Subject: Spring joining station for our contract assemblers

Hello,

We are a start-up, and our first product goes to pilot users this year. Its housing is an injection moulding that takes four steel springs. Our assemblers push them in by hand, slowly and not always fully home. We need a pneumatic joining station that one standing operator loads by hand. We expect to order ten a year, and the first two must be working within three months of the order.

The moulding is 114 x 44 x 42 mm and weighs up to 0.3 kg. Two ring springs, 8.6 mm outside, go down into 4 mm deep wells in its top, 15 mm apart. Each needs up to 200 N. A spring clip goes inward onto a tab that hangs under each end. The clips sit 88 mm apart and need up to 250 N each. The underside has two 5.1 mm locating holes 34 mm apart, one of them a slot. Push at 150 mm/s. Mouldings vary by batch, so the end position of each push must be adjustable.

The station may be 1,600 mm wide, 850 mm deep and 1,700 mm high, and weigh 150 kg. The moulding should sit 900 to 1,150 mm above the floor, with 80 mm free above it for loading. People lean on benches, so the work surface must carry 800 N anywhere. It stands indoors, on 6 bar air and a 230 V socket, and may draw 120 W.

It must not start with the moulding missing or badly seated. Nothing may drop if air or power fails. Neither the operator nor anyone passing may be hurt by the tools. Please follow EN 60204-1, ISO 13851 and ISO 13855.

Your builder should be an ordinary special-machine shop, with its own machining, fabrication, printing and electrical assembly, and suppliers for castings, mouldings, extrusions, gears, coatings and heat treatment.

Regards,
Head of operations

## Design

**Three pushes on one moulding**

The press must give 2 x 200 N for the ring springs, plus the force of a hold-down that keeps the moulding seated and strips it afterwards. Each clip needs 250 N, and the two clip forces oppose each other. Ten stations a year and a three-month start rule out dedicated tooling, so I use standard air components and pieces that can be sawn, cut, milled or turned.

| Choice | Alternative | Why it loses |
|---|---|---|
| One press and two opposed slides | One press, moulding turned for each clip | Three loadings; standing on end, the moulding needs 114 - 42 = 72 mm more daylight |
| Two columns 45 mm behind the tool line | Columns in the tool line | No offset friction, but they must stand beyond the moulding's ends, where the side punches run |
| Press bore 40 | Bore 32 | 333 N at the tools; 451 N needed |
| Slide bore 32 | Bore 25 | 191 N at the punch; 250 N needed |
| Light curtain with two-hand control | Interlocked door | A door must be opened and shut for every moulding |

**What the offsets cost in force**

The punches stand 45 mm in front of the columns, and the ram's bushes are 30 mm apart between centres. At a friction of 0.15, the loss is 2 x 0.15 x 45/30 = 0.45 of the tool force. The clips sit 74 mm above the slides' shafts, on bushes 41 mm apart, which costs 0.54.

| Axis | Needed | Cylinder at 6 bar | At the tools | Stroke |
|---|---|---|---|---|
| Press | 400 + 51 N | 754 N | 754/1.45 = 520 N | 100 mm |
| Each slide | 250 N | 483 N | 483/1.54 = 313 N | 99 mm |

For strength I leave friction out, since it only lowers the loads. Sharing the moment, each 16 mm column takes at most 754 x 45/2 = 17 N·m, or about 42 MPa. The left slide's rear shaft carries its tilting moment alone: 483 x 74 = 36 N·m, at most 213 MPa in 12 mm hardened shafting. The bushes have 0.06 mm of play. Over their 30 mm spacing this moves the punch tips, 65 mm lower, by 0.13 mm. A punch has 0.31 mm of room each side in its well.

**Rods that only push**

Each rod ends in a headed coupling with 1 mm of side float and 0.2 mm of end play, so a misaligned cylinder doesn't load its rod sideways. A hardened thrust plate shuts the head in. The press ends on its cylinder's cap, and its rod screws up to 2 mm in or out of the coupling to set the depth. Each slide strikes an M8 x 1 bolt on its own axis, 1 mm before its cylinder's end.

The left slide has 139 mm between bracket and base. A carriage 50 mm long with 99 mm of stroke doesn't fit, so its body is 35 mm thick and only a boss on the rear shaft has the full length. The boss runs into a pocket in the base.

**Seating the moulding, carrying the springs**

The nest is acetal. Two 60° funnels lead the hanging tabs into half-round anvils, which back them against the side punches: at most 483/(4 x 7.7) = 16 MPa. Two 5 mm pins then locate the moulding, and a capacitive sensor in the nest sees it, though only near its middle.

Magnets hold the ring springs on the punches and the clips in the side punches. The hold-down leads the punches by 7 mm and is pushed back 9 mm. Its two springs rise from 29 to 51 N (1.21 N/mm each, 12 and then 21 mm compressed).

**Table, guard and the operator's hands**

The table is welded from 40 x 40 x 2 tube under a 20 mm phenolic laminate top. Two cross rails keep the widest bay to 400 mm. With 800 N on a strip only 100 mm wide, the laminate sees 12 MPa, or 19 MPa beside a 36 mm cable hole. In front, the top stands out 90 mm over the rail to carry the palm buttons. There, 800 N at its edge bend it with 800 x 90 = 72 N·m, or 11 MPa on the same strip; its own 28 kg, 333 mm behind the rail's edge, hold it down with 91 N·m. The front rail then carries 800 x 820/710 = 924 N. Taken as 1,120 mm long and without help from the cross rails, it sees 73 MPa.

The curtain stands about 200 mm in front of the carriages. An estimated stopping time of 0.09 s asks for 2,000 x 0.09 = 180 mm. The palm buttons stand in front of the curtain; inside it, its lowest 95 mm would have to be blanked for the wrists. The brief's 850 mm leave 109 mm in front of the guard, and the buttons are 128 mm deep, so they are turned a quarter, to 92 mm, with their openings toward each other. Whether the hands stay clear of the beams is to be tried. Being hooded, the buttons need 1,600 x 0.09 = 144 mm to the carriages; their middles are 294 mm away. Both buttons must be held until every axis is home.

Panels of 4 mm polycarbonate close the guard's sides, rear and top. The front would be open from the curtain's top beam, 508 mm above the table, to the guard's beam at 625 mm; a strip closes this down to 12 mm. Of the 38 mm under the lowest beam, the guard's low front tube leaves 38 - 25 = 13 mm. For gaps up to 20 mm, ISO 13857 asks for 120 mm to the danger, and the carriages are 200 mm away. Tube and strip run so close to the outer beams that they may mirror light past a finger, which the curtain then misses; this is to be tried with its test rod along both. Panels and strip, 2.7 m² at 4.8 kg/m², weigh 13 kg.

**Pieces and processes**

| Pieces | Material | Process and what it asks |
|---|---|---|
| Table and guard tubes | S235 | Sawn and welded; fixing holes drilled after welding; vents in closed tubes |
| Base, press plates, brackets, carriages | 6061-T6 | Milled and anodised; related seats bored in one set-up |
| Nest | Acetal | Milled; cutter radii in its pocket |
| Columns, guide shafts | Hardened shafting | Ends turned, diameter ground for the bushes |
| Guide sleeves | 11SMnPb30 | Bore and spigot turned in one chucking |
| Arms, punch holder, backing plate, pad | C45 | Milled; blackened or zinc plated |
| Couplings | C45 | Turned, zinc plated |
| Punches, side punches, thrust plates | O1 | Machined, hardened, ground |
| Pilots, stop sleeves | C360 brass | Turned from rod |
| Cabinet and door | DC01, 1.5 mm | Laser-cut, bent, welded, powder coated |
| Tabletop | Phenolic laminate | Routed from one face |
| Guard panels, front strip | Polycarbonate, 4 mm | Routed; 5.5 mm holes for 4.2 mm screws, as warmth stretches it more than steel |

Dowels are pressed into one piece of each dowelled joint. In the other, one dowel has a reamed hole and the second a slot that points at it, so small errors in their spacing don't matter.

**Air, wires and stopping**

Three closed-centre valves feed the cylinders through 6 mm hoses under the tabletop. The cylinders' hoses and leads rise through three 36 mm bushes, one for each unit. Throttles in the valves' exhausts set 150 mm/s. The relays cut all valve coils, and a dump valve vents the manifold as a second channel. A pilot-operated check valve on the press's lower port holds the ram up. Bought parts include cylinders, valves, service unit, curtain, palm buttons, relays, PLC and operator terminal.

**Building and servicing it**

The table comes first, with its top. The press is built on the bench from its head plate down, then joined to the base and nest and set on the table. The two side units follow, with their shafts pushed into the base, and all three are bolted down from below. Then come palm buttons, guard, curtain, guard panels, air plate and cabinet. Stop bolts screw out toward their slides. Closed valves trap air, so each cylinder port has a release button, to be used before any work on an axis. All lie within 400 mm of the guard's front opening. The press's upper one comes first, and its ram needs a prop, as the lower one lets it down. The prop is a loose tool that comes with the station and isn't drawn: 255 mm of the guard's tube, stood on the base between the columns, where the raised ram leaves 261 mm. Even the cylinder's full force would put only 754/184 = 4 MPa on it. The cabinet door lifts off.

**Check against the brief**

| Target | Verdict |
|---|---|
| Ten a year, first two in three months | To be tested; no piece needs dedicated tooling, but the bought parts' delivery times must still be asked for |
| 1,600 x 850 x 1,700 mm | Met with the cabinet door shut: 1,420 x 846 x 1,543 mm; the door needs about 600 mm more to swing |
| 150 kg | To be weighed: 142 kg by estimate |
| Moulding at 900 to 1,150 mm | Met: 1,025 mm |
| 80 mm above it | Met: 91 mm, or 89 mm at the press's deepest setting |
| Moulding of 0.3 kg, its springs and locators | Met: 5 mm pins 34 mm apart for the 5.1 mm holes, 7.98 mm punches 15 mm apart for the 8.6 mm wells, clip seats 88 mm apart |
| 200 N a ring, 250 N a clip | 234 and 313 N calculated; friction to be tested, and that each spring ends fully home |
| 150 mm/s | To be set and tested |
| Adjustable ends | Met: press ±2 mm, though 2 mm deeper just uses up the hold-down's 11 mm of travel, so a taller moulding allows less; slides 1 mm further, or shorter |
| 800 N on the top | Met: at most 19 MPa in the top, or 57 MPa with a notch factor of 3 at the cable hole, where EN 438 asks 80 MPa of compact laminate; 73 MPa in the rail, which yields at 235 MPa |
| 6 bar, 230 V, 120 W | Met: about 1.9 A x 24 V = 46 W, plus the power supply's losses |
| No start without a seated moulding | Missed: the sensor sees the moulding within 0.5 mm of its seat, but only near its middle, so one end, tipped over the nest's edge, can stand 0.5 x 99/42 = 1.2 mm high unseen; a sensor near each end must replace it, the two wired in series to its socket, as the sensor box has no other left; their places between the nest's funnels and screws are still to be found |
| Nothing drops | To be tested; the check valve holds the ram |
| Operator safe, ISO 13855 | Missed: a slide may drift on if its valve sticks; the stopping time is still to be measured, and the curtain to be tried along tube and strip |
| Passers-by safe | Missed: sides, rear and top are closed, but whoever reaches through the curtain can meet the same drifting slide |
| EN 60204-1, ISO 13851 | To be tested on the first station |

Until the slides' second valves are fitted, the station must not go to the assemblers; for trials, it must stand where nobody else can reach it, and nobody may reach into the guard while it has air. Each carriage closes to 1 mm from its bracket; only the two-hand control and the curtain protect the operator there. No sensor checks the springs, so the operator must. If a slide's valve sticks, that slide loses its force but may drift briefly. Both hoses of each slide need a second shut-off valve, closed by the relays' second channel; the run-on of every axis with its first valve held open has to be measured.

The model that follows doesn't have these yet, and both hold up its release:

- second slide valves
- seat sensors at both ends

design.py (build123d, millimetres) builds the pieces and their assembly, and ends with product, the parts list, where each made piece names the folder of its shop programs. Its other words: bodies: what moves as one, the first standing still; joins: how the copies of a body hold; joints: a tree, each at 0 in the pose drawn; after: joints that move first; holds_by: the pair that keeps a setting, or hand, or load; lifts_off: kept on by its weight, or free to be pulled out; loose: taken away before the rest moves; stops: copies that meet at the end of a range; springs: their two ends; cables: drawn only; order: each copy with the way it comes from, and how far; show: about six seconds of the product at work; carries: the load of its use; yearly: how many are made in a year; spec: the ratings, loads, sizes and flows of such a product; drives: what moves each axis; tools: tool points with their payload. Part 1 of 5:

FILE: design.py
"""Pneumatic joining station: a column press and two opposed slides push steel springs into a moulding."""

import math
from dataclasses import dataclass

from build123d import *


# ---------------------------------------------------------------- Holes
PITCH = {4: 0.7, 5: 0.8, 6: 1.0, 8: 1.25, 12: 1.75}  # ISO 261 coarse
CLEARANCE = {4: 4.5, 5: 5.5, 6: 6.6, 8: 9.0}  # ISO 273 medium
WIDE_CLEARANCE = {6: 7.0, 8: 10.0}  # ISO 273 coarse, for what is bolted to a welded frame
COUNTERBORE = {4: 8.0, 5: 10.0, 6: 11.0, 8: 15.0}  # DIN 974-1
COUNTERSINK = {4: 9.2}  # for ISO 10642
LEAD_IN = 0.5  # chamfer at the mouth of every reamed or bored seat
REAM_STOCK, REAM_ROOM = 0.2, 1.5  # the drill under a reamer: smaller by, deeper by
DOWEL_GRIP = 0.02  # a dowel's tight side is reamed under size; its other side is H7
DOWEL_SLOT_RUN, DOWEL_SLOT_PLAY = 2, 0.02  # on the loose side, the second dowel of each pair stands in a slot that is so much longer and wider than it
TAP_ROOM = 3  # pitches of core hole under a blind thread
WAY = {"+X": (1, 0, 0), "-X": (-1, 0, 0), "+Y": (0, 1, 0), "-Y": (0, -1, 0), "+Z": (0, 0, 1), "-Z": (0, 0, -1)}


@dataclass
class Holes:
    """One line of a piece's hole table. kind: drilled, milled, reamed, bored, tapped, screw or countersunk (for the last three, d is the thread)."""

    kind: str
    side: str  # the face that they open on
    at: list  # their mouths
    d: float
    deep: float
    through: bool = False
    sunk: float = 0  # depth of a screw's counterbore
    fine: float = 0  # a fine pitch

    @property
    def pitch(self):
        return self.fine or PITCH[self.d]

    @property
    def core(self):
        return round(self.d - self.pitch + 0.001, 1)

    @property
    def pilot(self):
        return round(self.d - REAM_STOCK, 1)


@dataclass
class DowelSlot:
    """Takes the second dowel of a pair and points at the first, so that it sets the angle and leaves their distance free."""

    side: str  # the face that it opens on
    pair: list  # the two dowels on that face
    d: float
    deep: float
    through: bool = False

    @property
    def length(self):
        return self.d + DOWEL_SLOT_RUN

    @property
    def width(self):
        return self.d + DOWEL_SLOT_PLAY


# ---------------------------------------------------------------- Table
TABLE_W, TABLE_D, FRAME_TOP = 1200, 750, 865
TUBE, WALL, TUBE_R = 40, 2, 3
LEG_FOOT = 45  # floor to the leg's end
LEG_L = FRAME_TOP - LEG_FOOT
LEG_X, LEG_Y = (TABLE_W - TUBE) / 2, (TABLE_D - TUBE) / 2
LONG_RAIL_L, SIDE_RAIL_L = TABLE_W - 2 * TUBE, TABLE_D - 2 * TUBE
RAIL_Z, SIDE_STRETCHER_Z, REAR_STRETCHER_Z = FRAME_TOP - TUBE / 2, 285, 180
CROSS_RAIL_X = (-140, 160)
VENT_D, VENT_FROM_END = 4, 40  # lets the air out of a tube as it is welded shut
TOP_T, TOP_OVERHANG, TOP_R = 20, 5, 3
TOP_FRONT, TOP_REAR = -465, TABLE_D / 2 + TOP_OVERHANG  # in front, it carries the palm buttons
TOP_W, TOP_D, TOP_Z = TABLE_W + 2 * TOP_OVERHANG, TOP_REAR - TOP_FRONT, FRAME_TOP + TOP_T
RIVET_NUT = {6: (9, 13, 14, 6.5), 8: (11, 16, 16.5, 8)}  # hole, head, length under the head, thread
RIVET_HEAD_T = 1.5
TOP_FLOAT = 1.5  # the top's room round each screw and rivet nut of the welded frame
INSERT_FLANGE, INSERT_L = 4, 26
FOOT_D, FOOT_H, FOOT_HEX_TOP, FOOT_STUD, FOOT_BALL = 52, 25, 32, 50, 16

# ---------------------------------------------------------------- Guard and light curtain
GUARD_W, GUARD_D, GUARD_H = 1170, 720, 650  # panels close its sides, rear and top; the curtain guards the front
GUARD_TUBE, GUARD_R = 25, 2.5
POST_X, POST_Y = (GUARD_W - GUARD_TUBE) / 2, (GUARD_D - GUARD_TUBE) / 2
GUARD_SIDE_L, GUARD_REAR_L = GUARD_D - 2 * GUARD_TUBE, GUARD_W - 2 * GUARD_TUBE
GUARD_BOLT_Y, GUARD_BOLT_X = 250, 510
GUARD_BOLTS = [(s * POST_X, t * GUARD_BOLT_Y) for s in (-1, 1) for t in (-1, 1)] + [(s * GUARD_BOLT_X, POST_Y) for s in (-1, 1)]
LUG_T, LUG_R, LUG_Y = 4, 2, -GUARD_D / 2 + 3  # tabs and curtain brackets; their front face
TAB_W, TAB_H, TAB_X = 39, 19, 268
CURTAIN_LUG_W, CURTAIN_LUG_H, CURTAIN_LUG_HOLE = 42, 50, 27
CURTAIN_LUG_Z = (946, 1377)
CURTAIN_W, CURTAIN_D, CURTAIN_L, CURTAIN_Z = 33, 35, 485, 918
CURTAIN_X, CURTAIN_Y = GUARD_W / 2 - GUARD_TUBE - CURTAIN_LUG_HOLE, LUG_Y + LUG_T + CURTAIN_D / 2
CURTAIN_CAP_Z, CURTAIN_END_SCREW_Z = (125, 310), 480  # screw heads on the housing
CURTAIN_FIELD = (5, 475)  # the beams begin 38 over the table
PANE_T, PANE_EDGE, PANE_PILOT, PANE_HEAD_H = 4, 1, 3.3, 3.5  # the guard's panels, and how far their edges are set back; core hole and head of their tapping screws
PANE_X, PANE_Y, PANE_ROW = (-480, 0, 480), (-300, 0, 300), (GUARD_H - GUARD_TUBE) / 2  # their screws along the tubes, and from the panel's middle to each tube
STRIP_GAP = 12  # from the curtain's top beam to the strip above it
SENDER_DISPLAY = ((-6, 9), (362, 422))  # x, z of the status window in its housing

# ---------------------------------------------------------------- The tooling: x as in the product, y from the tool line, z from the tabletop
TOOL_Y = -80
STROKE, TRAVEL = 100, 99  # the press runs its whole stroke; the slides' stops are set just short of their cylinders' ends, so that the cushions work
SLIDE_Z, SHAFT_Y, SHAFT_D, SHAFT_L = 50, 36, 12, 173
COLUMN_X, COLUMN_Y, COLUMN_D, COLUMN_L, COLUMN_SEAT = (-18, 82), 45, 16, 350, 20
SHAFT_TAP, COLUMN_TAP, SHAFT_CHAMFER = 14, 20, 1
SHAFT_UNDER, BUSH_OVER = 0.04, 0.02  # ISO 3547 bushes close to about this much over size in an H7 seat; on shafts and columns ground to e7 the tightest has 0.02 of play
FINE_M8 = 1.0

BASE_X, BASE_Y, BASE_PLATE_T, BASE_TOP = (-84, 103), (-195, 70), 15, 76
BLOCK_H, BLOCK_LEFT, FRONT_T = BASE_TOP - BASE_PLATE_T, -35, 8
BLOCK_Y = (BASE_Y[0] + FRONT_T, BASE_Y[1])
TUNNEL_X, TUNNEL_H = (-23, 43), 20
PAD_X, PAD_REAR, PAD_H = (-23, 71), 30, 6
TRAY_X, TRAY_REAR, TRAY_DEEP, TRAY_R = (-11, 59), -45, 16, 10  # holds loose springs
UPRIGHT_RIGHT, LEDGE_H = -54, 21
SIDE_BLOCK_RIGHT = BLOCK_LEFT - 0.5  # clear of the base block: its own dowels alone locate it
AXIS_Z = SLIDE_Z - BASE_PLATE_T  # the slides' axis in the two blocks
BLOCK_SCREWS = [(x, y) for x in (-29, 73) for y in (-160, 10)]
BLOCK_DOWELS = [(73, -130), (55, 55)]
SIDE_BLOCK_SCREWS = [(-69, -160), (-69, 18)]
SIDE_BLOCK_DOWELS = [(-69, -130), (-69, 55)]
BASE_BOLTS = [(x, y) for x in (-69, 88) for y in (-100, -16)]
FRONT_SCREWS = [(13, 41), (56, 41)]  # x, z

NEST_X, NEST_Y, NEST_H, NEST_MID = (-13, 71), (-22, 15), 30, 29
RISER_Z, RISER_H, RISER_WALL_H, RISER_REAR = BASE_TOP + PAD_H, 28, 55, 27
NEST_Z = RISER_Z + RISER_H
RISER_SCREWS, RISER_DOWELS = [(-2, -10), (60, -10)], [(12, 4), (46, 4)]
NEST_SCREWS, NEST_PINS = [(4, 13), (54, 13)], [(12, -4), (46, -4)]
LOCATOR_D, LOCATOR_L, LOCATOR_SEAT, LOCATOR_HOLE = 5, 45, 10, 5.1  # pins in the riser locate both nest and moulding
LOCATOR_POINT_D, LOCATOR_POINT_L = 1.5, 3
NEST_POCKET_W, NEST_POCKET_DEEP, NEST_POCKET_R = 18, 22, 3.5  # the left punch's room
ANVIL_D, FUNNEL_D, FUNNEL_ANGLE = 4.4, 13, 60  # half-round anvils back the moulding's tabs; their funnels catch it 4 mm off, 15 mm above the pins
PART_SENSOR = (NEST_MID, -4)  # sees the moulding only within 0.5 mm of its seat
SENSOR_D, SENSOR_PITCH, SENSOR_L, SENSOR_SUNK, SENSOR_NUT_H = 6, 0.75, 33, 0.3, 2.5
SENSOR_OUT = SENSOR_L + SENSOR_SUNK - NEST_H  # it stands out under the nest, for a locknut

MOULDING_Z = NEST_Z + NEST_H
MOULDING_W, MOULDING_D, MOULDING_H, DECK_X, DECK_H = 114, 44, 35, (-12, 70), 42
CLIP_X, CLIP_Z, CLIP_H, CLIP_T, TAB_T = (-11, 77), 120, 8, 0.8, 4  # the springs' seats
TAB_L, TAB_SHORT = 6, 0.3  # a tab, between the centres of its round ends; it ends just above the floor of the punch's notch
WELL_D, WELL_DEEP = 8.6, 4

PRESS_X = 11
PLATE_X, PLATE_REAR, PLATE_R = (-45, 109), 80, 2
HEAD_Z, HEAD_T, HEAD_FRONT, HEAD_SEAT = 391, 30, 10, 15
RAM_Z, RAM_T, RAM_FRONT = 337, 28, 16
RAM_BUSH_L = 10  # one at each end of a sleeve: 30 between centres, for punches 45 in front of the columns
SLEEVE_FLANGE_D, SLEEVE_FLANGE_T, SLEEVE_D, SLEEVE_BORE, SLEEVE_PLAY, SLEEVE_SCREW_R = 46, 12, 24, 18, 0.02, 17
HOLDER_X, HOLDER_T, BACKING_T, HOLDER_R = (-42, 54), 20, 8, 2
HOLDER_SCREW_X, HOLDER_DOWEL_X, HOLDER_SCREW_Z = (-34, 45), (-8, 36), 10
BACKING_SCREWS = [(-12, -10), (18, 11)]
PUNCH_X, PUNCH_D, PUNCH_L, PUNCH_HEAD_D, PUNCH_HEAD_H, PUNCH_ROOT_R, PUNCH_PLAY = (-3, 12), 8, 77, 11, 4, 0.5, 0.02
PILOT_D, PILOT_L, PILOT_SEAT, PILOT_PLAY, PUNCH_EDGE = 5.2, 1.5, 3, 0.1, 0.3  # centres the ring spring; of brass, so that the magnet's flux returns through the ring
MAGNET_D, MAGNET_H, MAGNET_PLAY = 3, 4, 0.2  # one in each punch keeps the spring on it: 0.2 N on a ring of 0.005 N
HOLD_SENSOR_D, HOLD_SENSOR_PITCH, HOLD_SENSOR_L, HOLD_SENSOR_Z = 5, 0.5, 25, 3.5  # sees the front bolt's head while the hold-down is right out
HOLD_X, HOLD_Y, HOLD_BOLT_D, HOLD_BOLT_L, HOLD_TRAVEL = 28, 9, 6, 70, 11
HOLD_GUIDE_D = HOLD_BOLT_D + 0.2  # room for the lean of two bolts that stand in threads
HOLD_HEAD_ROOM = 11
HOLD_PAD_W, HOLD_PAD_L, HOLD_PAD_T, HOLD_PAD_R, FACING_T = 12, 32, 12, 4, 2
HOLD_PAD_TOP = RAM_Z + HOLDER_T - HOLD_BOLT_L
SPRING_WIRE, SPRING_D, SPRING_COILS, SPRING_FREE = 1.2, 11, 16, 62
SPRING_FITTED = RAM_Z - HOLD_PAD_TOP
STOP_SLEEVE_D, STOP_SLEEVE_BORE, STOP_SLEEVE_L = 8, 6.1, SPRING_FITTED - HOLD_TRAVEL

# Floating rod couplings: the head has 1 mm of side play and 0.2 of end play, and is shut in by a thrust plate
COUPLING_HEAD_D, COUPLING_HEAD_H, COUPLING_NECK_D = 24, 7, 18
COUPLING_POCKET_D, COUPLING_POCKET_H, COUPLING_HOLE_D = 26, 7.2, 20
PRESS_COUPLING_L, SIDE_COUPLING_L, PRESS_COUPLING_TAP, ROD_PITCH = 40, 18, 21, 1.25
DEPTH_ADJUST, COUPLING_FLATS, COUPLING_FLATS_L = 2, 16, 10  # the rod is screwed in or out of the press's coupling by up to 2 mm to set the depth, and locked by its nut
SPANNER_HOLE_D, SPANNER_HOLE_R, SPANNER_HOLE_DEEP = 3, 8.5, 4
THRUST_L, THRUST_W, THRUST_T, THRUST_R, THRUST_SCREW, THRUST_PLAY = 50, 28, 6, 6, 19, 0.3

# Side units: x from the cylinder's face toward the nest
LEFT_X, RIGHT_X = -241, 274
BRACKET_T, BRACKET_W, BRACKET_H, BRACKET_SEAT, BRACKET_BOLT_Y = 18, 110, {"left": 108, "right": 78}, 10, 36
CARRIAGE_X, CARRIAGE_W, CARRIAGE_Z, CARRIAGE_T = BRACKET_T + 1, 104, (20, 109), {"left": 35, "right": 50}
UPRIGHT_T, HUB_H, BUSH_SEAT_D = 24, 44, 14  # the right carriage is an upright with a hub
GUIDE_L, SLIDE_BUSH_L, BUSH_SUNK = CARRIAGE_T["right"], 8, 0.5  # 41 between the bushes' centres, for punches 74 above the shafts
BOSS_D, BOSS_ROOM_D, BOSS_ROOM_DEEP = 20, 22, 13  # gives the left carriage that length on its rear shaft, and runs into the side block
CARRIAGE_SCREW = (28, 71)  # x, z of the screw in the left carriage's front edge
THRUST_X = 49  # the coupling's face, 1 beyond the rod's end
ARM_L, ARM_W, ARM_TIP_W, ARM_ROOT, ARM_T = {"left": 104, "right": 71}, 56, 30, 24, 20
ARM_FIXING_X, ARM_SCREW_Y, ARM_DOWEL_Y = 12, 8, 21
FINGER_L, FINGER_W, FINGER_T, FINGER_OUT, FINGER_SCREW, FINGER_PLAY = 48, 16, 10, 10, 34.5, 0.2
NOTCH_W, NOTCH_DEEP, MAGNET_SUNK = 6, 4.9, 0.3  # carries a spring clip; the steel, not the magnet, pushes it on
NOTCH_FLOOR = CLIP_Z - (CARRIAGE_Z[1] + ARM_T - FINGER_T)  # the clip stands on it
NOTCH_LEDGE = 0.7  # the floor is a ledge narrower than the clip's wall, so that it never runs under the moulding's tab
TAB_WAY_W, TAB_WAY_DEEP = NOTCH_W - 2 * NOTCH_LEDGE, NOTCH_DEEP - NOTCH_LEDGE
STOP_BOLT_L, STOP_BOLT_HEAD, STOP_ROOM_D, STOP_ROOM_DEEP = 40, 5.3, 20, 5  # both are struck on the head, and screw out toward their slide


@dataclass
class AirCylinder:
    """Sizes of ISO 15552."""

    bore: float
    width: float
    body: float
    cap: float
    screws: float
    spigot: float
    spigot_h: float
    rod: float
    shoulder: float
    thread: float
    thread_l: float
    port: float
    port_pitch: float
    travel: float

    @property
    def ports(self):
        return -self.cap / 2, self.cap / 2 - self.body

    @property
    def magnet(self):
        """Where the piston's magnet stands at the stop, and at home."""
        home = -(self.body + STROKE) / 2
        return home + self.travel, home

    @property
    def corners(self):
        return [(s * self.screws / 2, t * self.screws / 2) for s in (-1, 1) for t in (-1, 1)]


@dataclass
class Fitting:
    """Catalogue sizes of a straight push-in fitting."""

    port: tuple
    hose: float
    thread_l: float
    flats: float
    hex_h: float
    body_h: float
    high: float
    insert: float


G18, G14 = (9.73, 0.907), (13.16, 1.337)  # ISO 228
PRESS_CYLINDER = AirCylinder(40, 54, 205, 33, 38, 35, 21, 16, 30, 12, 24, *G14, STROKE)
SIDE_CYLINDER = AirCylinder(32, 47, 194, 28, 32.5, 30, 18, 12, 26, 10, 22, *G18, TRAVEL)
SPIGOT_PLAY, SLOT_W, SLOT_FLOOR, AIR_WAY, AIR_MAIN = 0.1, 5.2, 4.8, 4, 8
SWITCH_L, THROTTLE_OUTLET_Z, THROTTLE_REACH = 26, 19, 24
RELEASE_D, RELEASE_REACH = 6, 13  # a button on each port's throttle lets the air out of that side of the cylinder
MAIN_HOSE_D, HOSE_D, PILOT_HOSE_D = 8, 6, 4
SUPPLY_FITTING = Fitting(G14, MAIN_HOSE_D, 7, 16, 5.5, 18.5, 21, 18.5)
OUTLET_FITTING = Fitting(G18, HOSE_D, 6, 13, 5, 16.5, 19, 17)
PILOT_FITTING = Fitting(G14, MAIN_HOSE_D, 7, 16, 5.5, 32.5, 35, 18.5)  # a run tee in the manifold's supply; its branch feeds the check valve's pilot
BRANCH_Z, BRANCH_REACH, BRANCH_INSERT = 11, 23, 15

# ---------------------------------------------------------------- Palm buttons
PALM_X, PALM_Y, PALM_BASE_H, PALM_HOOD_H, PALM_TRAVEL = 332, -416, 20, 63, 3  # in front of the curtain, turned a quarter so that their openings face each other
PALM_WELL, PALM_WELL_D = (16, 62), 46  # the room for the leads and the emergency stop's contacts
PALM_SCREWS, PALM_THREAD = [(-32, 22), (32, 22)], 16

# ---------------------------------------------------------------- Cabinet: x from its back, y and z from its middle
AIR_PLATE_X, AIR_PLATE_T, AIR_PLATE_W = TABLE_W / 2 + RIVET_HEAD_T, 4, 660
AIR_PLATE_BACK, PLATE_LOCKNUT_H = AIR_PLATE_X + AIR_PLATE_T, 4
HANGING_STUD_L, HANGING_STUD_IN = 40, 17  # four studs in the frame: the air plate has nuts of its own, and the cabinet hangs against these
CABINET_X, CABINET_SIZE, CABINET_DEEP = AIR_PLATE_BACK + PLATE_LOCKNUT_H, 600, 180  # length from front to rear
CABINET_Z = FRAME_TOP - CABINET_SIZE / 2
SHEET, BEND_R, RIM, RIM_GAP, RELIEF = 1.5, 1.5, 13, 0.5, 2
DOOR_GAP, DOOR_DEEP, DOOR_SETBACK, DOOR_SEAM = 4, 16, 4, 0.2
GASKET_W, GASKET_T = 8, 6
DOOR_X = CABINET_X + CABINET_DEEP + DOOR_GAP + DOOR_DEEP
CABINET_BOLT_Y, CONTACT_WASHER_T = 250, 0.8  # toothed washers bite through the coat, and earth air plate and table
CABINET_BOLTS = [(s * CABINET_BOLT_Y, z - CABINET_Z) for z in (SIDE_STRETCHER_Z, RAIL_Z) for s in (-1, 1)]
PANEL_HOLE = 22.5  # IEC 60947-5-1
PANEL_MID, BUTTON_PITCH, BUTTON_ROWS, MAIN_SWITCH_Z = 93.5, 46, (55, -4), -82
CONTROLS = [(PANEL_MID + k * BUTTON_PITCH, z) for z in BUTTON_ROWS for k in (-1, 0, 1)]  # green, green, lamp; red, red, key
TERMINAL_Z, TERMINAL_W, TERMINAL_H, TERMINAL_CUT = 192, 165, 120, (128, 96)
TERMINAL_STUDS = [(s * 72, t * 52) for s in (-1, 1) for t in (-1, 1)]
ENTRY, ENTRY_D, ENTRY_CLEAR_D = (260, -205), 40, 56  # the field cables' way in
FIELD_CABLES = [7, 5, 5] + [4] * 11  # sensor box, two curtain bars, two palm buttons, emergency stop, seven valve coils, pressure switch
LANE_R, LANES = 13, len(FIELD_CABLES) - 1
ENTRY_LANES = [(0, 0)] + [(LANE_R * math.cos(k * math.tau / LANES), LANE_R * math.sin(k * math.tau / LANES)) for k in range(LANES)]
GLAND, GLAND_D = (56, -225), 16
EARTH_STUDS = [(y, -250) for y in (120, 150, 180)]  # EN 60204-1, one conductor each: mains cord, terminal strip, door strap
DOOR_STUD, STUD_D, EARTH_WASHER_T = (250, -250), 5, 0.6
LOCK_Y, LOCK_D, CAM_T, CAM_RAMP = -262, 22, 4, 2.4
HINGE_X, HINGE_Y, HINGE_Z, HINGE_D, HINGE_HALF = DOOR_X - 5, CABINET_SIZE / 2 + 12, 210, 10, 25
DOOR_OPEN = 251.5  # it swings right round to the rear leg, so that the hinges are never its stop
STANDOFFS, STANDOFF_D, STANDOFF_L = [(y, z) for y in (-200, 240) for z in (-150, 245)], 8.7, 12
MOUNT_Y, MOUNT_Z, MOUNT_T, SHEET_CORNER_R = (-215, 255), (-165, 260), 4, 5  # mounting plate
MOUNT_FACE = CABINET_X + STANDOFF_L + MOUNT_T
DIN_Y, DIN_L, DIN_Z, DIN_H, DIN_SCREW = 20, 450, (155, -55), 7.5, 215  # EN 60715 rail 35 x 7.5
WIRE_DUCT_Z, WIRE_DUCT_SCREW, SLOT_PITCH = 50, 190, 20
MOUNT_TAPS = [(DIN_Y + s * DIN_SCREW, z) for z in DIN_Z for s in (-1, 1)] + [(DIN_Y + s * WIRE_DUCT_SCREW, WIRE_DUCT_Z) for s in (-1, 1)]
BREAKER_Y, SUPPLY_Y, PLC_Y, RELAY_Y, FUSE_Y, STRIP_Y = -160, -100, 60, (-160, -120, -80), (-40, -20, 0), 120
WIRE_HEIGHT = 35  # the terminals' mouths over the rail

# ---------------------------------------------------------------- Air equipment on its plate
SERVICE_X, SERVICE_Y, SERVICE_Z, MODULE_W, MODULE_L = 521, -150, 598, 76, 55
HAT_T, HAT_R, HAT_W, HAT_FOOT, HAT_L = 2, 2, 60, 24, 4 * MODULE_L + 10
HAT_H, HAT_Y = AIR_PLATE_X - SERVICE_X - MODULE_W / 2, SERVICE_Y + 2 * MODULE_L
HAT_SCREW, HAT_STUDS = 1.5 * MODULE_L, [(s * (HAT_L / 2 + 14), t * 18) for s in (-1, 1) for t in (-1, 1)]
MANIFOLD_Y, MANIFOLD_Z, MANIFOLD_T, VALVE_PITCH, VALVE_T, OUTLET_Z = 148, 490, 25, 22, 27, 9.5
MANIFOLD_STUDS = [(s * 42, t * 40) for s in (-1, 1) for t in (-1, 1)]
SENSOR_BOX_Y, SENSOR_BOX_Z, SENSOR_BOX_STUD, SOCKET_PITCH = 110, 745, 76, 16
RISER_DUCT_Z, RISER_DUCT_L, RISER_DUCT_STUDS = 312, 450, (130, 400)
LOW_DUCT_Y, LOW_DUCT_L, LOW_DUCT_SCREW, LOW_DUCT_Z = -10, 620, 230, SIDE_STRETCHER_Z - 4
LOW_DUCT_HOLES = (-100, MANIFOLD_Y, ENTRY[0])
AIR_STUDS = ([(HAT_Y + y, SERVICE_Z + z) for y, z in HAT_STUDS] + [(MANIFOLD_Y + y, MANIFOLD_Z + z) for y, z in MANIFOLD_STUDS]
             + [(SENSOR_BOX_Y + s * SENSOR_BOX_STUD, SENSOR_BOX_Z) for s in (-1, 1)] + [(ENTRY[0], RISER_DUCT_Z + z) for z in RISER_DUCT_STUDS])

# ---------------------------------------------------------------- Ways through the tabletop
BUSH_HOLE_D, LEAD_HOLE_D = 36, 14
LEFT_WAY, RIGHT_WAY, PRESS_WAY = (LEFT_X - 97, -5), (RIGHT_X + 97, -5), (-20, 56)
CURTAIN_WAY_Y = -275
PALM_WAYS = [(s * (PALM_X + PALM_WELL[1]), PALM_Y - s * PALM_WELL[0]) for s in (-1, 1)]
LEAD_WAYS = ([(s * CURTAIN_X, CURTAIN_WAY_Y) for s in (-1, 1)] + PALM_WAYS + [(PART_SENSOR[0], TOOL_Y + PART_SENSOR[1])])
BRACKET_BOLTS = [(x, TOOL_Y + s * BRACKET_BOLT_Y) for x in (LEFT_X + BRACKET_T / 2, RIGHT_X - BRACKET_T / 2) for s in (-1, 1)]
TOOLING_BOLTS = [(x, TOOL_Y + y) for x, y in BASE_BOLTS] + BRACKET_BOLTS
HANGER_BORE, HANGER_T = 22, 2  # self-adhesive cable hangers under the table
RAIL_HANGERS = [(CROSS_RAIL_X[1], 90), (CROSS_RAIL_X[1], 160), (CROSS_RAIL_X[0], 160)]
TOP_HANGERS = [(x, y) for x in (-440, 440) for y in (80, -130)]
RAM_LEAD_D, LEAD_HANGERS = 3, ((-34, 70), (-26, -10))  # on head plate and backing plate: they grip the hold-down sensor's lead at both ends of its loop
PALM_BOLTS = [(s * (PALM_X + y), PALM_Y - s * x) for s in (-1, 1) for x, y in PALM_SCREWS]


# ================================================================ Modelling helpers
def level(points, z):
    return [(x, y, z) for x, y in points]


def facing(point, way, x_way=None):
    """A place whose z points the named way."""
    return Plane(origin=point, z_dir=WAY[way], x_dir=WAY[x_way or ("+Y" if "X" in way else "+X")]).location


def block(xs, ys, zs, mode=Mode.ADD):
    """A box between two values on each axis."""
    with Locations((xs[0], ys[0], zs[0])):
        Box(xs[1] - xs[0], ys[1] - ys[0], zs[1] - zs[0], align=Align.MIN, mode=mode)


def disc(d, z0, z1, mode=Mode.ADD):
    """A cylinder about z between two heights."""
    with Locations((0, 0, (z0 + z1) / 2)):
        Cylinder(d / 2, z1 - z0, mode=mode)


def countersink(d):
    """A 90 degree cone, d across at z = 0."""
    Cone(0, d / 2, d / 2, align=(Align.CENTER, Align.CENTER, Align.MAX), mode=Mode.SUBTRACT)


def rounded(xs, ys, r, z=0):
    """A rectangle with round corners between two values on x and y."""
    with BuildSketch(Plane.XY.offset(z)) as sketch:
        with Locations((sum(xs) / 2, sum(ys) / 2)):
            RectangleRounded(xs[1] - xs[0], ys[1] - ys[0], r)
    return sketch.sketch


def hexagon(across_flats, z=0):
    with BuildSketch(Plane.XY.offset(z)) as sketch:
        RegularPolygon(across_flats / 2, 6, major_radius=False)
    return sketch.sketch


def profile(*points):
    """Half a section, (radius, z), to revolve about z."""
    with BuildSketch(Plane.XZ) as sketch:
        with BuildLine():
            Polyline(*points, close=True)
        make_face()
    return sketch.sketch


def both(half):
    return -half, half


def cut_holes(table):
    """Cuts a hole table into the piece that is being built. Threads are plain, at the major diameter."""
    for h in table:
        with Locations(*[facing(p, h.side) for p in h.at]):
            disc(CLEARANCE[h.d] if h.kind in ("screw", "countersunk") else h.d, -h.deep, 0, Mode.SUBTRACT)
            if h.sunk:
                disc(COUNTERBORE[h.d], -h.sunk, 0, Mode.SUBTRACT)
            if h.kind == "countersunk":
                countersink(COUNTERSINK[h.d])
            if h.kind in ("reamed", "bored"):
                countersink(h.d + 2 * LEAD_IN)
            if h.kind == "tapped" and not h.through:
                disc(h.core, -h.deep - TAP_ROOM * h.pitch, 0, Mode.SUBTRACT)
            if h.kind == "reamed" and not h.through:
                disc(h.pilot, -h.deep - REAM_ROOM, 0, Mode.SUBTRACT)


def slot_outline(slot, depth, wider=0):
    hole, middle = (Vector(p) for p in slot.pair)
    with BuildSketch(Plane(origin=middle, x_dir=middle - hole, z_dir=WAY[slot.side]).offset(-depth)) as sketch:
        SlotOverall(slot.length + 2 * wider, slot.width + 2 * wider)
    return sketch.sketch


def cut_slot(slot):
    """Cuts a dowel's slot into the piece that is being built, with a lead-in at each mouth."""
    extrude(slot_outline(slot, 0), -slot.deep, mode=Mode.SUBTRACT)
    extrude(slot_outline(slot, 0, LEAD_IN), -LEAD_IN, taper=45, mode=Mode.SUBTRACT)
    if slot.through:
        extrude(slot_outline(slot, slot.deep, LEAD_IN), LEAD_IN, taper=45, mode=Mode.SUBTRACT)


def seats(holes, depth=None):
    """The places of the screws or pins of one line of a hole table."""
    return [facing(p, holes.side) * Pos(0, 0, -(holes.sunk if depth is None else depth)) for p in holes.at]


# ================================================================ Table and guard: sawn tube, welded
def tube_section(size, r, plane):
    with BuildSketch(plane) as sketch:
        RectangleRounded(size, size, r)
        RectangleRounded(size - 2 * WALL, size - 2 * WALL, r - WALL, mode=Mode.SUBTRACT)
    return sketch.sketch


def rail(size, r, plane, length, holes):
    with BuildPart() as piece:
        extrude(tube_section(size, r, plane), length / 2, both=True)
        cut_holes(holes)
    return piece.part


def one_wall(side, at, d):
    return Holes("drilled", side, at, d, WALL, through=True)


def bolt_holes(points):
    """The screw's head passes the upper wall and bears on the lower one, so that the tube isn't crushed."""
    return [one_wall("+Z", level(points, GUARD_TUBE / 2), COUNTERBORE[6]), one_wall("-Z", level(points, -GUARD_TUBE / 2), WIDE_CLEARANCE[6])]


LONG_RAIL_VENT = [one_wall("-Z", [(LONG_RAIL_L / 2 - VENT_FROM_END, 0, -TUBE / 2)], VENT_D)]
SIDE_RAIL_VENT = [one_wall("-Z", [(0, SIDE_RAIL_L / 2 - VENT_FROM_END, -TUBE / 2)], VENT_D)]
GUARD_SIDE_VENT = [one_wall("-Z", [(0, GUARD_SIDE_L / 2 - VENT_FROM_END, -GUARD_TUBE / 2)], VENT_D)]
GUARD_REAR_VENT = [one_wall("-Z", [(0, 0, -GUARD_TUBE / 2)], VENT_D)]
# The fixing holes are drilled after welding, to the pattern of the tabletop and of the air plate
REAR_RAIL_HOLES = [one_wall("+Z", [(x, POST_Y - LEG_Y, TUBE / 2) for x in both(GUARD_BOLT_X)], RIVET_NUT[6][0])]
LEFT_RAIL_HOLES = [one_wall("+Z", [(LEG_X - POST_X, y, TUBE / 2) for y in both(GUARD_BOLT_Y)], RIVET_NUT[6][0])]
CABINET_NUT_HOLES = one_wall("+X", [(TUBE / 2, y, 0) for y in both(CABINET_BOLT_Y)], RIVET_NUT[8][0])
RIGHT_RAIL_HOLES = [one_wall("+Z", [(POST_X - LEG_X, y, TUBE / 2) for y in both(GUARD_BOLT_Y)], RIVET_NUT[6][0]), CABINET_NUT_HOLES]
RIGHT_STRETCHER_HOLES = [one_wall("-X", [(-TUBE / 2, LOW_DUCT_Y + y, LOW_DUCT_Z - SIDE_STRETCHER_Z) for y in both(LOW_DUCT_SCREW)], 3.3), CABINET_NUT_HOLES]
PANE_SIDE_HOLES = [one_wall("+X", [(GUARD_TUBE / 2, y, 0) for y in PANE_Y], PANE_PILOT)]
PANE_REAR_HOLES = [one_wall("+Y", [(x, GUARD_TUBE / 2, 0) for x in PANE_X], PANE_PILOT)]
PANE_TOP_HOLES = [one_wall("+Z", [(x, 0, GUARD_TUBE / 2) for x in PANE_X], PANE_PILOT)]
GUARD_LOW_SIDE_HOLES = bolt_holes([(0, y) for y in both(GUARD_BOLT_Y)]) + PANE_SIDE_HOLES
GUARD_LOW_REAR_HOLES = bolt_holes([(x, 0) for x in both(GUARD_BOLT_X)]) + PANE_REAR_HOLES


def make_leg():
    return rail(TUBE, TUBE_R, Plane.XY, LEG_L, [])


def make_long_rail():
    return rail(TUBE, TUBE_R, Plane.YZ, LONG_RAIL_L, LONG_RAIL_VENT)


def make_rear_rail():
    return rail(TUBE, TUBE_R, Plane.YZ, LONG_RAIL_L, LONG_RAIL_VENT + REAR_RAIL_HOLES)


def make_cross_rail():
    return rail(TUBE, TUBE_R, Plane.XZ, SIDE_RAIL_L, SIDE_RAIL_VENT)


def make_left_rail():
    return rail(TUBE, TUBE_R, Plane.XZ, SIDE_RAIL_L, SIDE_RAIL_VENT + LEFT_RAIL_HOLES)


def make_right_rail():
    return rail(TUBE, TUBE_R, Plane.XZ, SIDE_RAIL_L, SIDE_RAIL_VENT + RIGHT_RAIL_HOLES)


def make_right_stretcher():
    return rail(TUBE, TUBE_R, Plane.XZ, SIDE_RAIL_L, SIDE_RAIL_VENT + RIGHT_STRETCHER_HOLES)


def make_guard_top_side():
    return rail(GUARD_TUBE, GUARD_R, Plane.XZ, GUARD_SIDE_L, GUARD_SIDE_VENT + PANE_SIDE_HOLES)


def make_guard_low_side():
    return rail(GUARD_TUBE, GUARD_R, Plane.XZ, GUARD_SIDE_L, GUARD_SIDE_VENT + GUARD_LOW_SIDE_HOLES)


def make_guard_low_rear():
    return rail(GUARD_TUBE, GUARD_R, Plane.YZ, GUARD_REAR_L, GUARD_REAR_VENT + GUARD_LOW_REAR_HOLES)


def make_guard_low_front():
    """Leaves 13 under the curtain's lowest beam."""
    return rail(GUARD_TUBE, GUARD_R, Plane.YZ, GUARD_REAR_L, GUARD_REAR_VENT)


def make_guard_post():
    """Mitred at the top, long on its -x side."""
    with BuildPart() as piece:
        extrude(tube_section(GUARD_TUBE, GUARD_R, Plane.XY), GUARD_H + 1)
        split(bisect_by=Plane(origin=(0, 0, GUARD_H - GUARD_TUBE / 2), z_dir=(1, 0, 1)), keep=Keep.BOTTOM)
    return piece.part


def make_guard_beam():
    """Mitred at both ends, long on top."""
    with BuildPart() as piece:
        extrude(tube_section(GUARD_TUBE, GUARD_R, Plane.YZ), GUARD_W / 2 + 1, both=True)
        for s in (-1, 1):
            split(bisect_by=Plane(origin=(s * POST_X, 0, 0), z_dir=(s, 0, -1)), keep=Keep.BOTTOM)
        cut_holes(PANE_REAR_HOLES + PANE_TOP_HOLES)
    return piece.part


def lug(length, width, hole_x):
    """A flat lug, welded on along x = 0."""
    with BuildPart() as piece:
        with BuildSketch() as outline:
            Rectangle(length, width, align=(Align.MIN, Align.CENTER))
            fillet(outline.vertices().group_by(Axis.X)[-1], LUG_R)
            with Locations((hole_x, 0)):
                Circle(CLEARANCE[5] / 2, mode=Mode.SUBTRACT)
        extrude(amount=LUG_T)
    return piece.part


def make_guard_tab():
    return lug(TAB_H, TAB_W, TAB_H / 2)


def make_curtain_bracket():
    return lug(CURTAIN_LUG_W, CURTAIN_LUG_H, CURTAIN_LUG_HOLE)


TABLETOP_HOLES = [
    Holes("milled", "-Z", level(GUARD_BOLTS, 0), RIVET_NUT[6][1] + 2 * TOP_FLOAT, RIVET_HEAD_T),
    Holes("milled", "-Z", level(GUARD_BOLTS, 0), 6 + 2 * TOP_FLOAT, TOP_T, through=True),
    Holes("milled", "-Z", level(TOOLING_BOLTS, 0), CLEARANCE[8], TOP_T, through=True),
    Holes("screw", "-Z", level(PALM_BOLTS, 0), 5, TOP_T, through=True),
    Holes("milled", "-Z", level(LEAD_WAYS, 0), LEAD_HOLE_D, TOP_T, through=True),
    Holes("milled", "-Z", level([LEFT_WAY, RIGHT_WAY, PRESS_WAY], 0), BUSH_HOLE_D, TOP_T, through=True),
]


def make_tabletop():
    with BuildPart() as piece:
        extrude(rounded(both(TOP_W / 2), (TOP_FRONT, TOP_REAR), TOP_R), TOP_T)
        cut_holes(TABLETOP_HOLES)
    return piece.part


# ================================================================ Base and nest
SHAFT_YS = both(SHAFT_Y)
BASE_PLATE_HOLES = [
    Holes("screw", "-Z", level(BLOCK_SCREWS + SIDE_BLOCK_SCREWS, 0), 6, BASE_PLATE_T, through=True, sunk=6.5),
    Holes("reamed", "-Z", level([BLOCK_DOWELS[0], SIDE_BLOCK_DOWELS[0]], 0), 6, BASE_PLATE_T, through=True),
    Holes("tapped", "-Z", level(BASE_BOLTS, 0), 8, BASE_PLATE_T, through=True),
    Holes("drilled", "-Z", level([PART_SENSOR], 0), 10, BASE_PLATE_T, through=True),
]
BASE_PLATE_SLOTS = [DowelSlot("-Z", level(pair, 0), 6, BASE_PLATE_T, through=True) for pair in (BLOCK_DOWELS, SIDE_BLOCK_DOWELS)]


def make_base_plate():
    with BuildPart() as piece:
        block(BASE_X, BASE_Y, (0, BASE_PLATE_T))
        cut_holes(BASE_PLATE_HOLES)
        for slot in BASE_PLATE_SLOTS:
            cut_slot(slot)
    return piece.part


COLUMNS = [(x, COLUMN_Y) for x in COLUMN_X]
BASE_BLOCK_HOLES = [
    Holes("screw", "-Z", level(COLUMNS, 0), 8, BLOCK_H - COLUMN_SEAT, through=True, sunk=BLOCK_H - COLUMN_SEAT - 10),
    Holes("tapped", "-Z", level(BLOCK_SCREWS, 0), 6, 14),
    Holes("reamed", "-Z", level(BLOCK_DOWELS, 0), 6 - DOWEL_GRIP, 12),
    Holes("bored", "+Z", level(COLUMNS, BLOCK_H), COLUMN_D, COLUMN_SEAT),
    Holes("tapped", "+Z", level(RISER_SCREWS, BLOCK_H + PAD_H), 6, 14),
    Holes("reamed", "+Z", level(RISER_DOWELS, BLOCK_H + PAD_H), 6 - DOWEL_GRIP, 10),
    Holes("drilled", "+Z", level([PART_SENSOR], BLOCK_H + PAD_H), 10, BLOCK_H + PAD_H - TUNNEL_H, through=True),
    Holes("bored", "+X", [(BASE_X[1], y, AXIS_Z) for y in SHAFT_YS], SHAFT_D, 11),
    Holes("tapped", "+X", [(BASE_X[1], 0, AXIS_Z)], 8, 36, fine=FINE_M8),
    Holes("tapped", "-Y", [(x, BLOCK_Y[0], z) for x, z in FRONT_SCREWS], 5, 12),
]


def make_base_block():
    with BuildPart() as piece:
        block((BLOCK_LEFT, BASE_X[1]), BLOCK_Y, (0, BLOCK_H))
        block(PAD_X, (BLOCK_Y[0], PAD_REAR), (BLOCK_H, BLOCK_H + PAD_H))
        block(TUNNEL_X, BLOCK_Y, (0, TUNNEL_H), Mode.SUBTRACT)
        extrude(rounded(TRAY_X, (BLOCK_Y[0] - 2 * TRAY_R, TRAY_REAR), TRAY_R, BLOCK_H + PAD_H), -TRAY_DEEP, mode=Mode.SUBTRACT)
        cut_holes(BASE_BLOCK_HOLES)
    return piece.part


FRONT_NOTCH_R = 3.5  # the cutter's radius in the inside corners
FRONT_OUTLINE = [(BLOCK_LEFT, 0), (TUNNEL_X[0], 0), (TUNNEL_X[0], TUNNEL_H, FRONT_NOTCH_R), (TUNNEL_X[1], TUNNEL_H, FRONT_NOTCH_R), (TUNNEL_X[1], 0),
                 (BASE_X[1], 0), (BASE_X[1], BLOCK_H), (PAD_X[1], BLOCK_H, FRONT_NOTCH_R), (PAD_X[1], BLOCK_H + PAD_H), (PAD_X[0], BLOCK_H + PAD_H),
                 (PAD_X[0], BLOCK_H, FRONT_NOTCH_R), (BLOCK_LEFT, BLOCK_H)]
FRONT_PLATE_HOLES = [Holes("screw", "+Z", level(FRONT_SCREWS, FRONT_T), 5, FRONT_T, through=True, sunk=5.2)]


def polygon(corners):
    """An outline through (x, y) or (x, y, corner radius), anticlockwise."""
    with BuildSketch() as sketch:
        Polygon(*[c[:2] for c in corners], align=None)
        for c in corners:
            if len(c) > 2:
                fillet(sketch.vertices().sort_by_distance((*c[:2], 0))[0], c[2])
    return sketch.sketch


def make_front_plate():
    with BuildPart() as piece:
        extrude(polygon(FRONT_OUTLINE), FRONT_T)
        cut_holes(FRONT_PLATE_HOLES)
    return piece.part


UPRIGHT_W = UPRIGHT_RIGHT - BASE_X[0]
SIDE_BLOCK_HOLES = [
    Holes("tapped", "-Z", level(SIDE_BLOCK_SCREWS, 0), 6, 14),
    Holes("reamed", "-Z", level(SIDE_BLOCK_DOWELS, 0), 6 - DOWEL_GRIP, 12),
    Holes("milled", "-X", [(BASE_X[0], SHAFT_Y, AXIS_Z)], BOSS_ROOM_D, BOSS_ROOM_DEEP),
    Holes("milled", "-X", [(BASE_X[0], 0, AXIS_Z)], STOP_ROOM_D, STOP_ROOM_DEEP),
    Holes("reamed", "-X", [(BASE_X[0], -SHAFT_Y, AXIS_Z)], SHAFT_D, UPRIGHT_W, through=True),
    Holes("reamed", "-X", [(BASE_X[0] + BOSS_ROOM_DEEP, SHAFT_Y, AXIS_Z)], SHAFT_D, UPRIGHT_W - BOSS_ROOM_DEEP, through=True),
    Holes("tapped", "-X", [(BASE_X[0] + STOP_ROOM_DEEP, 0, AXIS_Z)], 8, UPRIGHT_W - STOP_ROOM_DEEP, through=True, fine=FINE_M8),
]


def make_side_block():
    """The notch beside its upright is the spanner's room at the left stop bolt's locknut."""
    with BuildPart() as piece:
        block((BASE_X[0], SIDE_BLOCK_RIGHT), BASE_Y, (0, BLOCK_H))
        block((UPRIGHT_RIGHT, SIDE_BLOCK_RIGHT), BASE_Y, (LEDGE_H, BLOCK_H), Mode.SUBTRACT)
        cut_holes(SIDE_BLOCK_HOLES)
    return piece.part


RISER_SLOT = DowelSlot("-Z", level(RISER_DOWELS, 0), 6, 11)
RISER_HOLES = [
    Holes("screw", "+Z", level(RISER_SCREWS, RISER_H), 6, RISER_H, through=True, sunk=9),
    Holes("reamed", "+Z", level(NEST_PINS, RISER_H), LOCATOR_D - DOWEL_GRIP, LOCATOR_SEAT),
    Holes("drilled", "+Z", level([PART_SENSOR], RISER_H), 10, RISER_H, through=True),
    Holes("reamed", "-Z", RISER_SLOT.pair[:1], RISER_SLOT.d, RISER_SLOT.deep),
    Holes("tapped", "+Y", [(x, RISER_REAR, RISER_H + z) for x, z in NEST_SCREWS], 5, RISER_REAR - NEST_Y[1], through=True),
]


def make_riser():
    with BuildPart() as piece:
        block(NEST_X, (NEST_Y[0], RISER_REAR), (0, RISER_WALL_H))
        block(NEST_X, NEST_Y, (RISER_H, RISER_WALL_H), Mode.SUBTRACT)
        cut_holes(RISER_HOLES)
        cut_slot(RISER_SLOT)
    return piece.part


NEST_HOLES = [
    Holes("screw", "-Y", [(x, NEST_Y[0], z) for x, z in NEST_SCREWS], 5, NEST_Y[1] - NEST_Y[0], through=True, sunk=7),
    Holes("drilled", "+Z", level(NEST_PINS, NEST_H), LOCATOR_HOLE, NEST_H, through=True),
    Holes("tapped", "+Z", level([PART_SENSOR], NEST_H), SENSOR_D, NEST_H, through=True, fine=SENSOR_PITCH),
]
ANVILS = [(CLIP_X[0] + TAB_L, 0, NEST_H), (CLIP_X[1] - TAB_L, 0, NEST_H)]  # the tabs' inner ends; the right one lies on the nest's end face
NEST_POCKET = (NEST_X[0] - 10, ANVILS[0][0]), both(NEST_POCKET_W / 2)
FUNNEL_DEEP = FUNNEL_D / 2 / math.tan(math.radians(FUNNEL_ANGLE / 2))  # to the cone's point


def make_nest():
    with BuildPart() as piece:
        block(NEST_X, NEST_Y, (0, NEST_H))
        with Locations(*ANVILS):
            disc(ANVIL_D, -NEST_POCKET_DEEP, 0, Mode.SUBTRACT)
            Cone(0, FUNNEL_D / 2, FUNNEL_DEEP, align=(Align.CENTER, Align.CENTER, Align.MAX), mode=Mode.SUBTRACT)
        extrude(rounded(*NEST_POCKET, NEST_POCKET_R, NEST_H), -NEST_POCKET_DEEP, mode=Mode.SUBTRACT)
        cut_holes(NEST_HOLES)
    return piece.part


# ================================================================ Press
def shaft(d, length, holes):
    with BuildPart() as piece:
        disc(d - SHAFT_UNDER, 0, length)
        chamfer(piece.edges().filter_by(GeomType.CIRCLE), SHAFT_CHAMFER)
        cut_holes(holes)
    return piece.part


COLUMN_HOLES = [Holes("tapped", "+Z", [(0, 0, COLUMN_L)], 8, COLUMN_TAP), Holes("tapped", "-Z", [(0, 0, 0)], 8, COLUMN_TAP)]
SHAFT_HOLES = [Holes("tapped", "-Z", [(0, 0, 0)], 6, SHAFT_TAP)]


def make_column():
    return shaft(COLUMN_D, COLUMN_L, COLUMN_HOLES)


def make_guide_shaft():
    return shaft(SHAFT_D, SHAFT_L, SHAFT_HOLES)


PRESS_AXIS = (PRESS_X, COLUMN_Y)
HEAD_PLATE_HOLES = [
    Holes("screw", "+Z", level(COLUMNS, HEAD_T), 8, HEAD_T - HEAD_SEAT, through=True, sunk=8.5),
    Holes("screw", "-Z", [(PRESS_X + x, COLUMN_Y + y, 0) for x, y in PRESS_CYLINDER.corners], 6, HEAD_T, through=True, sunk=8),
    Holes("bored", "-Z", level(COLUMNS, 0), COLUMN_D, HEAD_SEAT),
    Holes("milled", "-Z", level([PRESS_AXIS], 0), PRESS_CYLINDER.spigot + SPIGOT_PLAY, HEAD_T, through=True),  # ISO 15552 spigot
]


def make_head_plate():
    with BuildPart() as piece:
        extrude(rounded(PLATE_X, (HEAD_FRONT, PLATE_REAR), PLATE_R), HEAD_T)
        cut_holes(HEAD_PLATE_HOLES)
    return piece.part


THRUST_RECESS = (THRUST_W + THRUST_PLAY) / 2, (THRUST_L + THRUST_PLAY) / 2
RAM_PLATE_HOLES = [
    Holes("bored", "-Z", level(COLUMNS, 0), SLEEVE_D, RAM_T, through=True),
    Holes("tapped", "-Z", [(x, COLUMN_Y + y, 0) for x in COLUMN_X for y in both(SLEEVE_SCREW_R)], 4, 11),
    Holes("milled", "-Z", level([PRESS_AXIS], THRUST_T), COUPLING_POCKET_D, COUPLING_POCKET_H),
    Holes("milled", "-Z", level([PRESS_AXIS], THRUST_T + COUPLING_POCKET_H), COUPLING_HOLE_D, RAM_T - THRUST_T - COUPLING_POCKET_H, through=True),
    Holes("tapped", "-Z", [(PRESS_X, COLUMN_Y + y, THRUST_T) for y in both(THRUST_SCREW)], 4, 12),
    Holes("tapped", "-Y", [(x, RAM_FRONT, HOLDER_SCREW_Z) for x in HOLDER_SCREW_X], 6, 17),
    Holes("reamed", "-Y", [(x, RAM_FRONT, HOLDER_SCREW_Z) for x in HOLDER_DOWEL_X], 5 - DOWEL_GRIP, 9),
]

RAM_RECESS = [PRESS_X + x for x in both(THRUST_RECESS[0])], [COLUMN_Y + y for y in both(THRUST_RECESS[1])]


def make_ram_plate():
    with BuildPart() as piece:
        extrude(rounded(PLATE_X, (RAM_FRONT, PLATE_REAR), PLATE_R), RAM_T)
        extrude(rounded(*RAM_RECESS, THRUST_R), THRUST_T, mode=Mode.SUBTRACT)
        cut_holes(RAM_PLATE_HOLES)
    return piece.part


SLEEVE_HOLES = [Holes("screw", "-Z", [(0, y, -SLEEVE_FLANGE_T) for y in both(SLEEVE_SCREW_R)], 4, SLEEVE_FLANGE_T, through=True, sunk=5)]


def make_guide_sleeve():
    spigot, flange, bore, c = (SLEEVE_D - SLEEVE_PLAY) / 2, SLEEVE_FLANGE_D / 2, SLEEVE_BORE / 2, LEAD_IN
    with BuildPart() as piece:
        revolve(profile((bore + c, -SLEEVE_FLANGE_T), (flange - c, -SLEEVE_FLANGE_T), (flange, c - SLEEVE_FLANGE_T), (flange, -c), (flange - c, 0), (spigot, 0),
                        (spigot, RAM_T - c), (spigot - c, RAM_T), (bore + c, RAM_T), (bore, RAM_T - c), (bore, c - SLEEVE_FLANGE_T)), Axis.Z)
        cut_holes(SLEEVE_HOLES)
    return piece.part


SPANNER_HOLES = [Holes("drilled", "-Z", [(x, 0, 0) for x in both(SPANNER_HOLE_R)], SPANNER_HOLE_D, SPANNER_HOLE_DEEP)]
PRESS_COUPLING_THREAD = Holes("tapped", "+Z", [(0, 0, PRESS_COUPLING_L)], PRESS_CYLINDER.thread, PRESS_COUPLING_TAP, fine=ROD_PITCH)
COUPLING_FLAT_CUTS = [(sorted((s * COUPLING_FLATS / 2, s * COUPLING_HEAD_D / 2)), both(COUPLING_HEAD_D / 2), (PRESS_COUPLING_L - COUPLING_FLATS_L, PRESS_COUPLING_L)) for s in (-1, 1)]
SIDE_COUPLING_THREAD = Holes("tapped", "+Z", [(0, 0, SIDE_COUPLING_L)], SIDE_CYLINDER.thread, SIDE_COUPLING_L, through=True, fine=ROD_PITCH)


def coupling(length, thread):
    head, neck, c = COUPLING_HEAD_D / 2, COUPLING_NECK_D / 2, LEAD_IN
    with BuildPart() as piece:
        revolve(profile((0, 0), (head - c, 0), (head, c), (head, COUPLING_HEAD_H), (neck, COUPLING_HEAD_H), (neck, length - c), (neck - c, length), (0, length)), Axis.Z)
        cut_holes([thread, *SPANNER_HOLES])
    return piece.part


def make_press_coupling():
    """A spanner holds it by two flats while the depth is set."""
    with BuildPart() as piece:
        add(coupling(PRESS_COUPLING_L, PRESS_COUPLING_THREAD))
        for cut in COUPLING_FLAT_CUTS:
            block(*cut, Mode.SUBTRACT)
    return piece.part


def make_side_coupling():
    return coupling(SIDE_COUPLING_L, SIDE_COUPLING_THREAD)


THRUST_PLATE_HOLES = [Holes("countersunk", "+Z", [(x, 0, THRUST_T) for x in both(THRUST_SCREW)], 4, THRUST_T, through=True)]


def make_thrust_plate():
    with BuildPart() as piece:
        extrude(rounded(both(THRUST_L / 2), both(THRUST_W / 2), THRUST_R), THRUST_T)
        cut_holes(THRUST_PLATE_HOLES)
    return piece.part


HOLDER_Y = both(RAM_FRONT)
HOLD_BOLTS = [(HOLD_X, y) for y in both(HOLD_Y)]
HOLDER_SLOT = DowelSlot("+Y", [(x, HOLDER_Y[1], HOLDER_SCREW_Z) for x in reversed(HOLDER_DOWEL_X)], 5, 8)
PUNCH_HOLDER_HOLES = [
    Holes("screw", "-Y", [(x, HOLDER_Y[0], HOLDER_SCREW_Z) for x in HOLDER_SCREW_X], 6, 2 * RAM_FRONT, through=True, sunk=6.5),
    Holes("reamed", "+Y", HOLDER_SLOT.pair[:1], HOLDER_SLOT.d, HOLDER_SLOT.deep),
    Holes("milled", "+Z", [(x, 0, HOLDER_T) for x in PUNCH_X], PUNCH_HEAD_D + 1, PUNCH_HEAD_H),
    Holes("reamed", "+Z", [(x, 0, HOLDER_T - PUNCH_HEAD_H) for x in PUNCH_X], PUNCH_D, HOLDER_T - PUNCH_HEAD_H, through=True),
    Holes("drilled", "+Z", level(HOLD_BOLTS, HOLDER_T), HOLD_GUIDE_D, HOLDER_T, through=True),
    Holes("tapped", "+Z", level(BACKING_SCREWS, HOLDER_T), 4, 10),
]


def make_punch_holder():
    with BuildPart() as piece:
        extrude(rounded(HOLDER_X, HOLDER_Y, HOLDER_R), HOLDER_T)
        cut_holes(PUNCH_HOLDER_HOLES)
        cut_slot(HOLDER_SLOT)
    return piece.part


BACKING_PLATE_HOLES = [
    Holes("screw", "+Z", level(BACKING_SCREWS, BACKING_T), 4, BACKING_T, through=True, sunk=4.2),
    Holes("drilled", "+Z", level(HOLD_BOLTS, BACKING_T), HOLD_HEAD_ROOM, BACKING_T, through=True),
    Holes("tapped", "+X", [(HOLDER_X[1], -HOLD_Y, HOLD_SENSOR_Z)], HOLD_SENSOR_D, HOLDER_X[1] - HOLD_X - 4, through=True, fine=HOLD_SENSOR_PITCH),
]


def make_backing_plate():
    with BuildPart() as piece:
        extrude(rounded(HOLDER_X, HOLDER_Y, HOLDER_R), BACKING_T)
        cut_holes(BACKING_PLATE_HOLES)
    return piece.part


def make_punch():
    """The shoulder that presses the ring spring is at z = 0."""
    shank, head, neck, c = (PUNCH_D - PUNCH_PLAY) / 2, PUNCH_HEAD_D / 2, PUNCH_L - PUNCH_HEAD_H, PUNCH_EDGE
    with BuildPart() as piece:
        revolve(Plane.XZ * polygon([(0, 0), (shank - c, 0), (shank, c), (shank, neck, PUNCH_ROOT_R), (head, neck), (head, PUNCH_L), (0, PUNCH_L)]), Axis.Z)
        disc(PILOT_D + PILOT_PLAY, 0, PILOT_SEAT, Mode.SUBTRACT)
    return piece.part


def make_punch_pilot():
    """A sleeve round the magnet; both stand on the floor of the punch's pocket."""
    with BuildPart() as piece:
        disc(PILOT_D, -PILOT_L, PILOT_SEAT)
        chamfer(piece.edges().sort_by(Axis.Z)[0], PUNCH_EDGE)
        disc(MAGNET_D + MAGNET_PLAY, -PILOT_L, PILOT_SEAT, Mode.SUBTRACT)
    return piece.part


HOLD_PAD_HOLES = [Holes("tapped", "+Z", [(0, y, HOLD_PAD_T) for y in both(HOLD_Y)], 5, HOLD_PAD_T, through=True)]
HOLD_PAD_OUTLINE = both(HOLD_PAD_W / 2), both(HOLD_PAD_L / 2), HOLD_PAD_R


def make_hold_down_pad():
    with BuildPart() as piece:
        extrude(rounded(*HOLD_PAD_OUTLINE), HOLD_PAD_T)
        cut_holes(HOLD_PAD_HOLES)
    return piece.part


def make_pad_facing():
    with BuildPart() as piece:
        extrude(rounded(*HOLD_PAD_OUTLINE), FACING_T)
    return piece.part


def ring(outer, inner, length):
    with BuildPart() as piece:
        disc(outer, 0, length)
        disc(inner, 0, length, Mode.SUBTRACT)
    return piece.part


def make_stop_sleeve():
    return ring(STOP_SLEEVE_D, STOP_SLEEVE_BORE, STOP_SLEEVE_L)


def make_hold_down_spring():
    return ring(SPRING_D, SPRING_D - 2 * SPRING_WIRE, SPRING_FITTED)
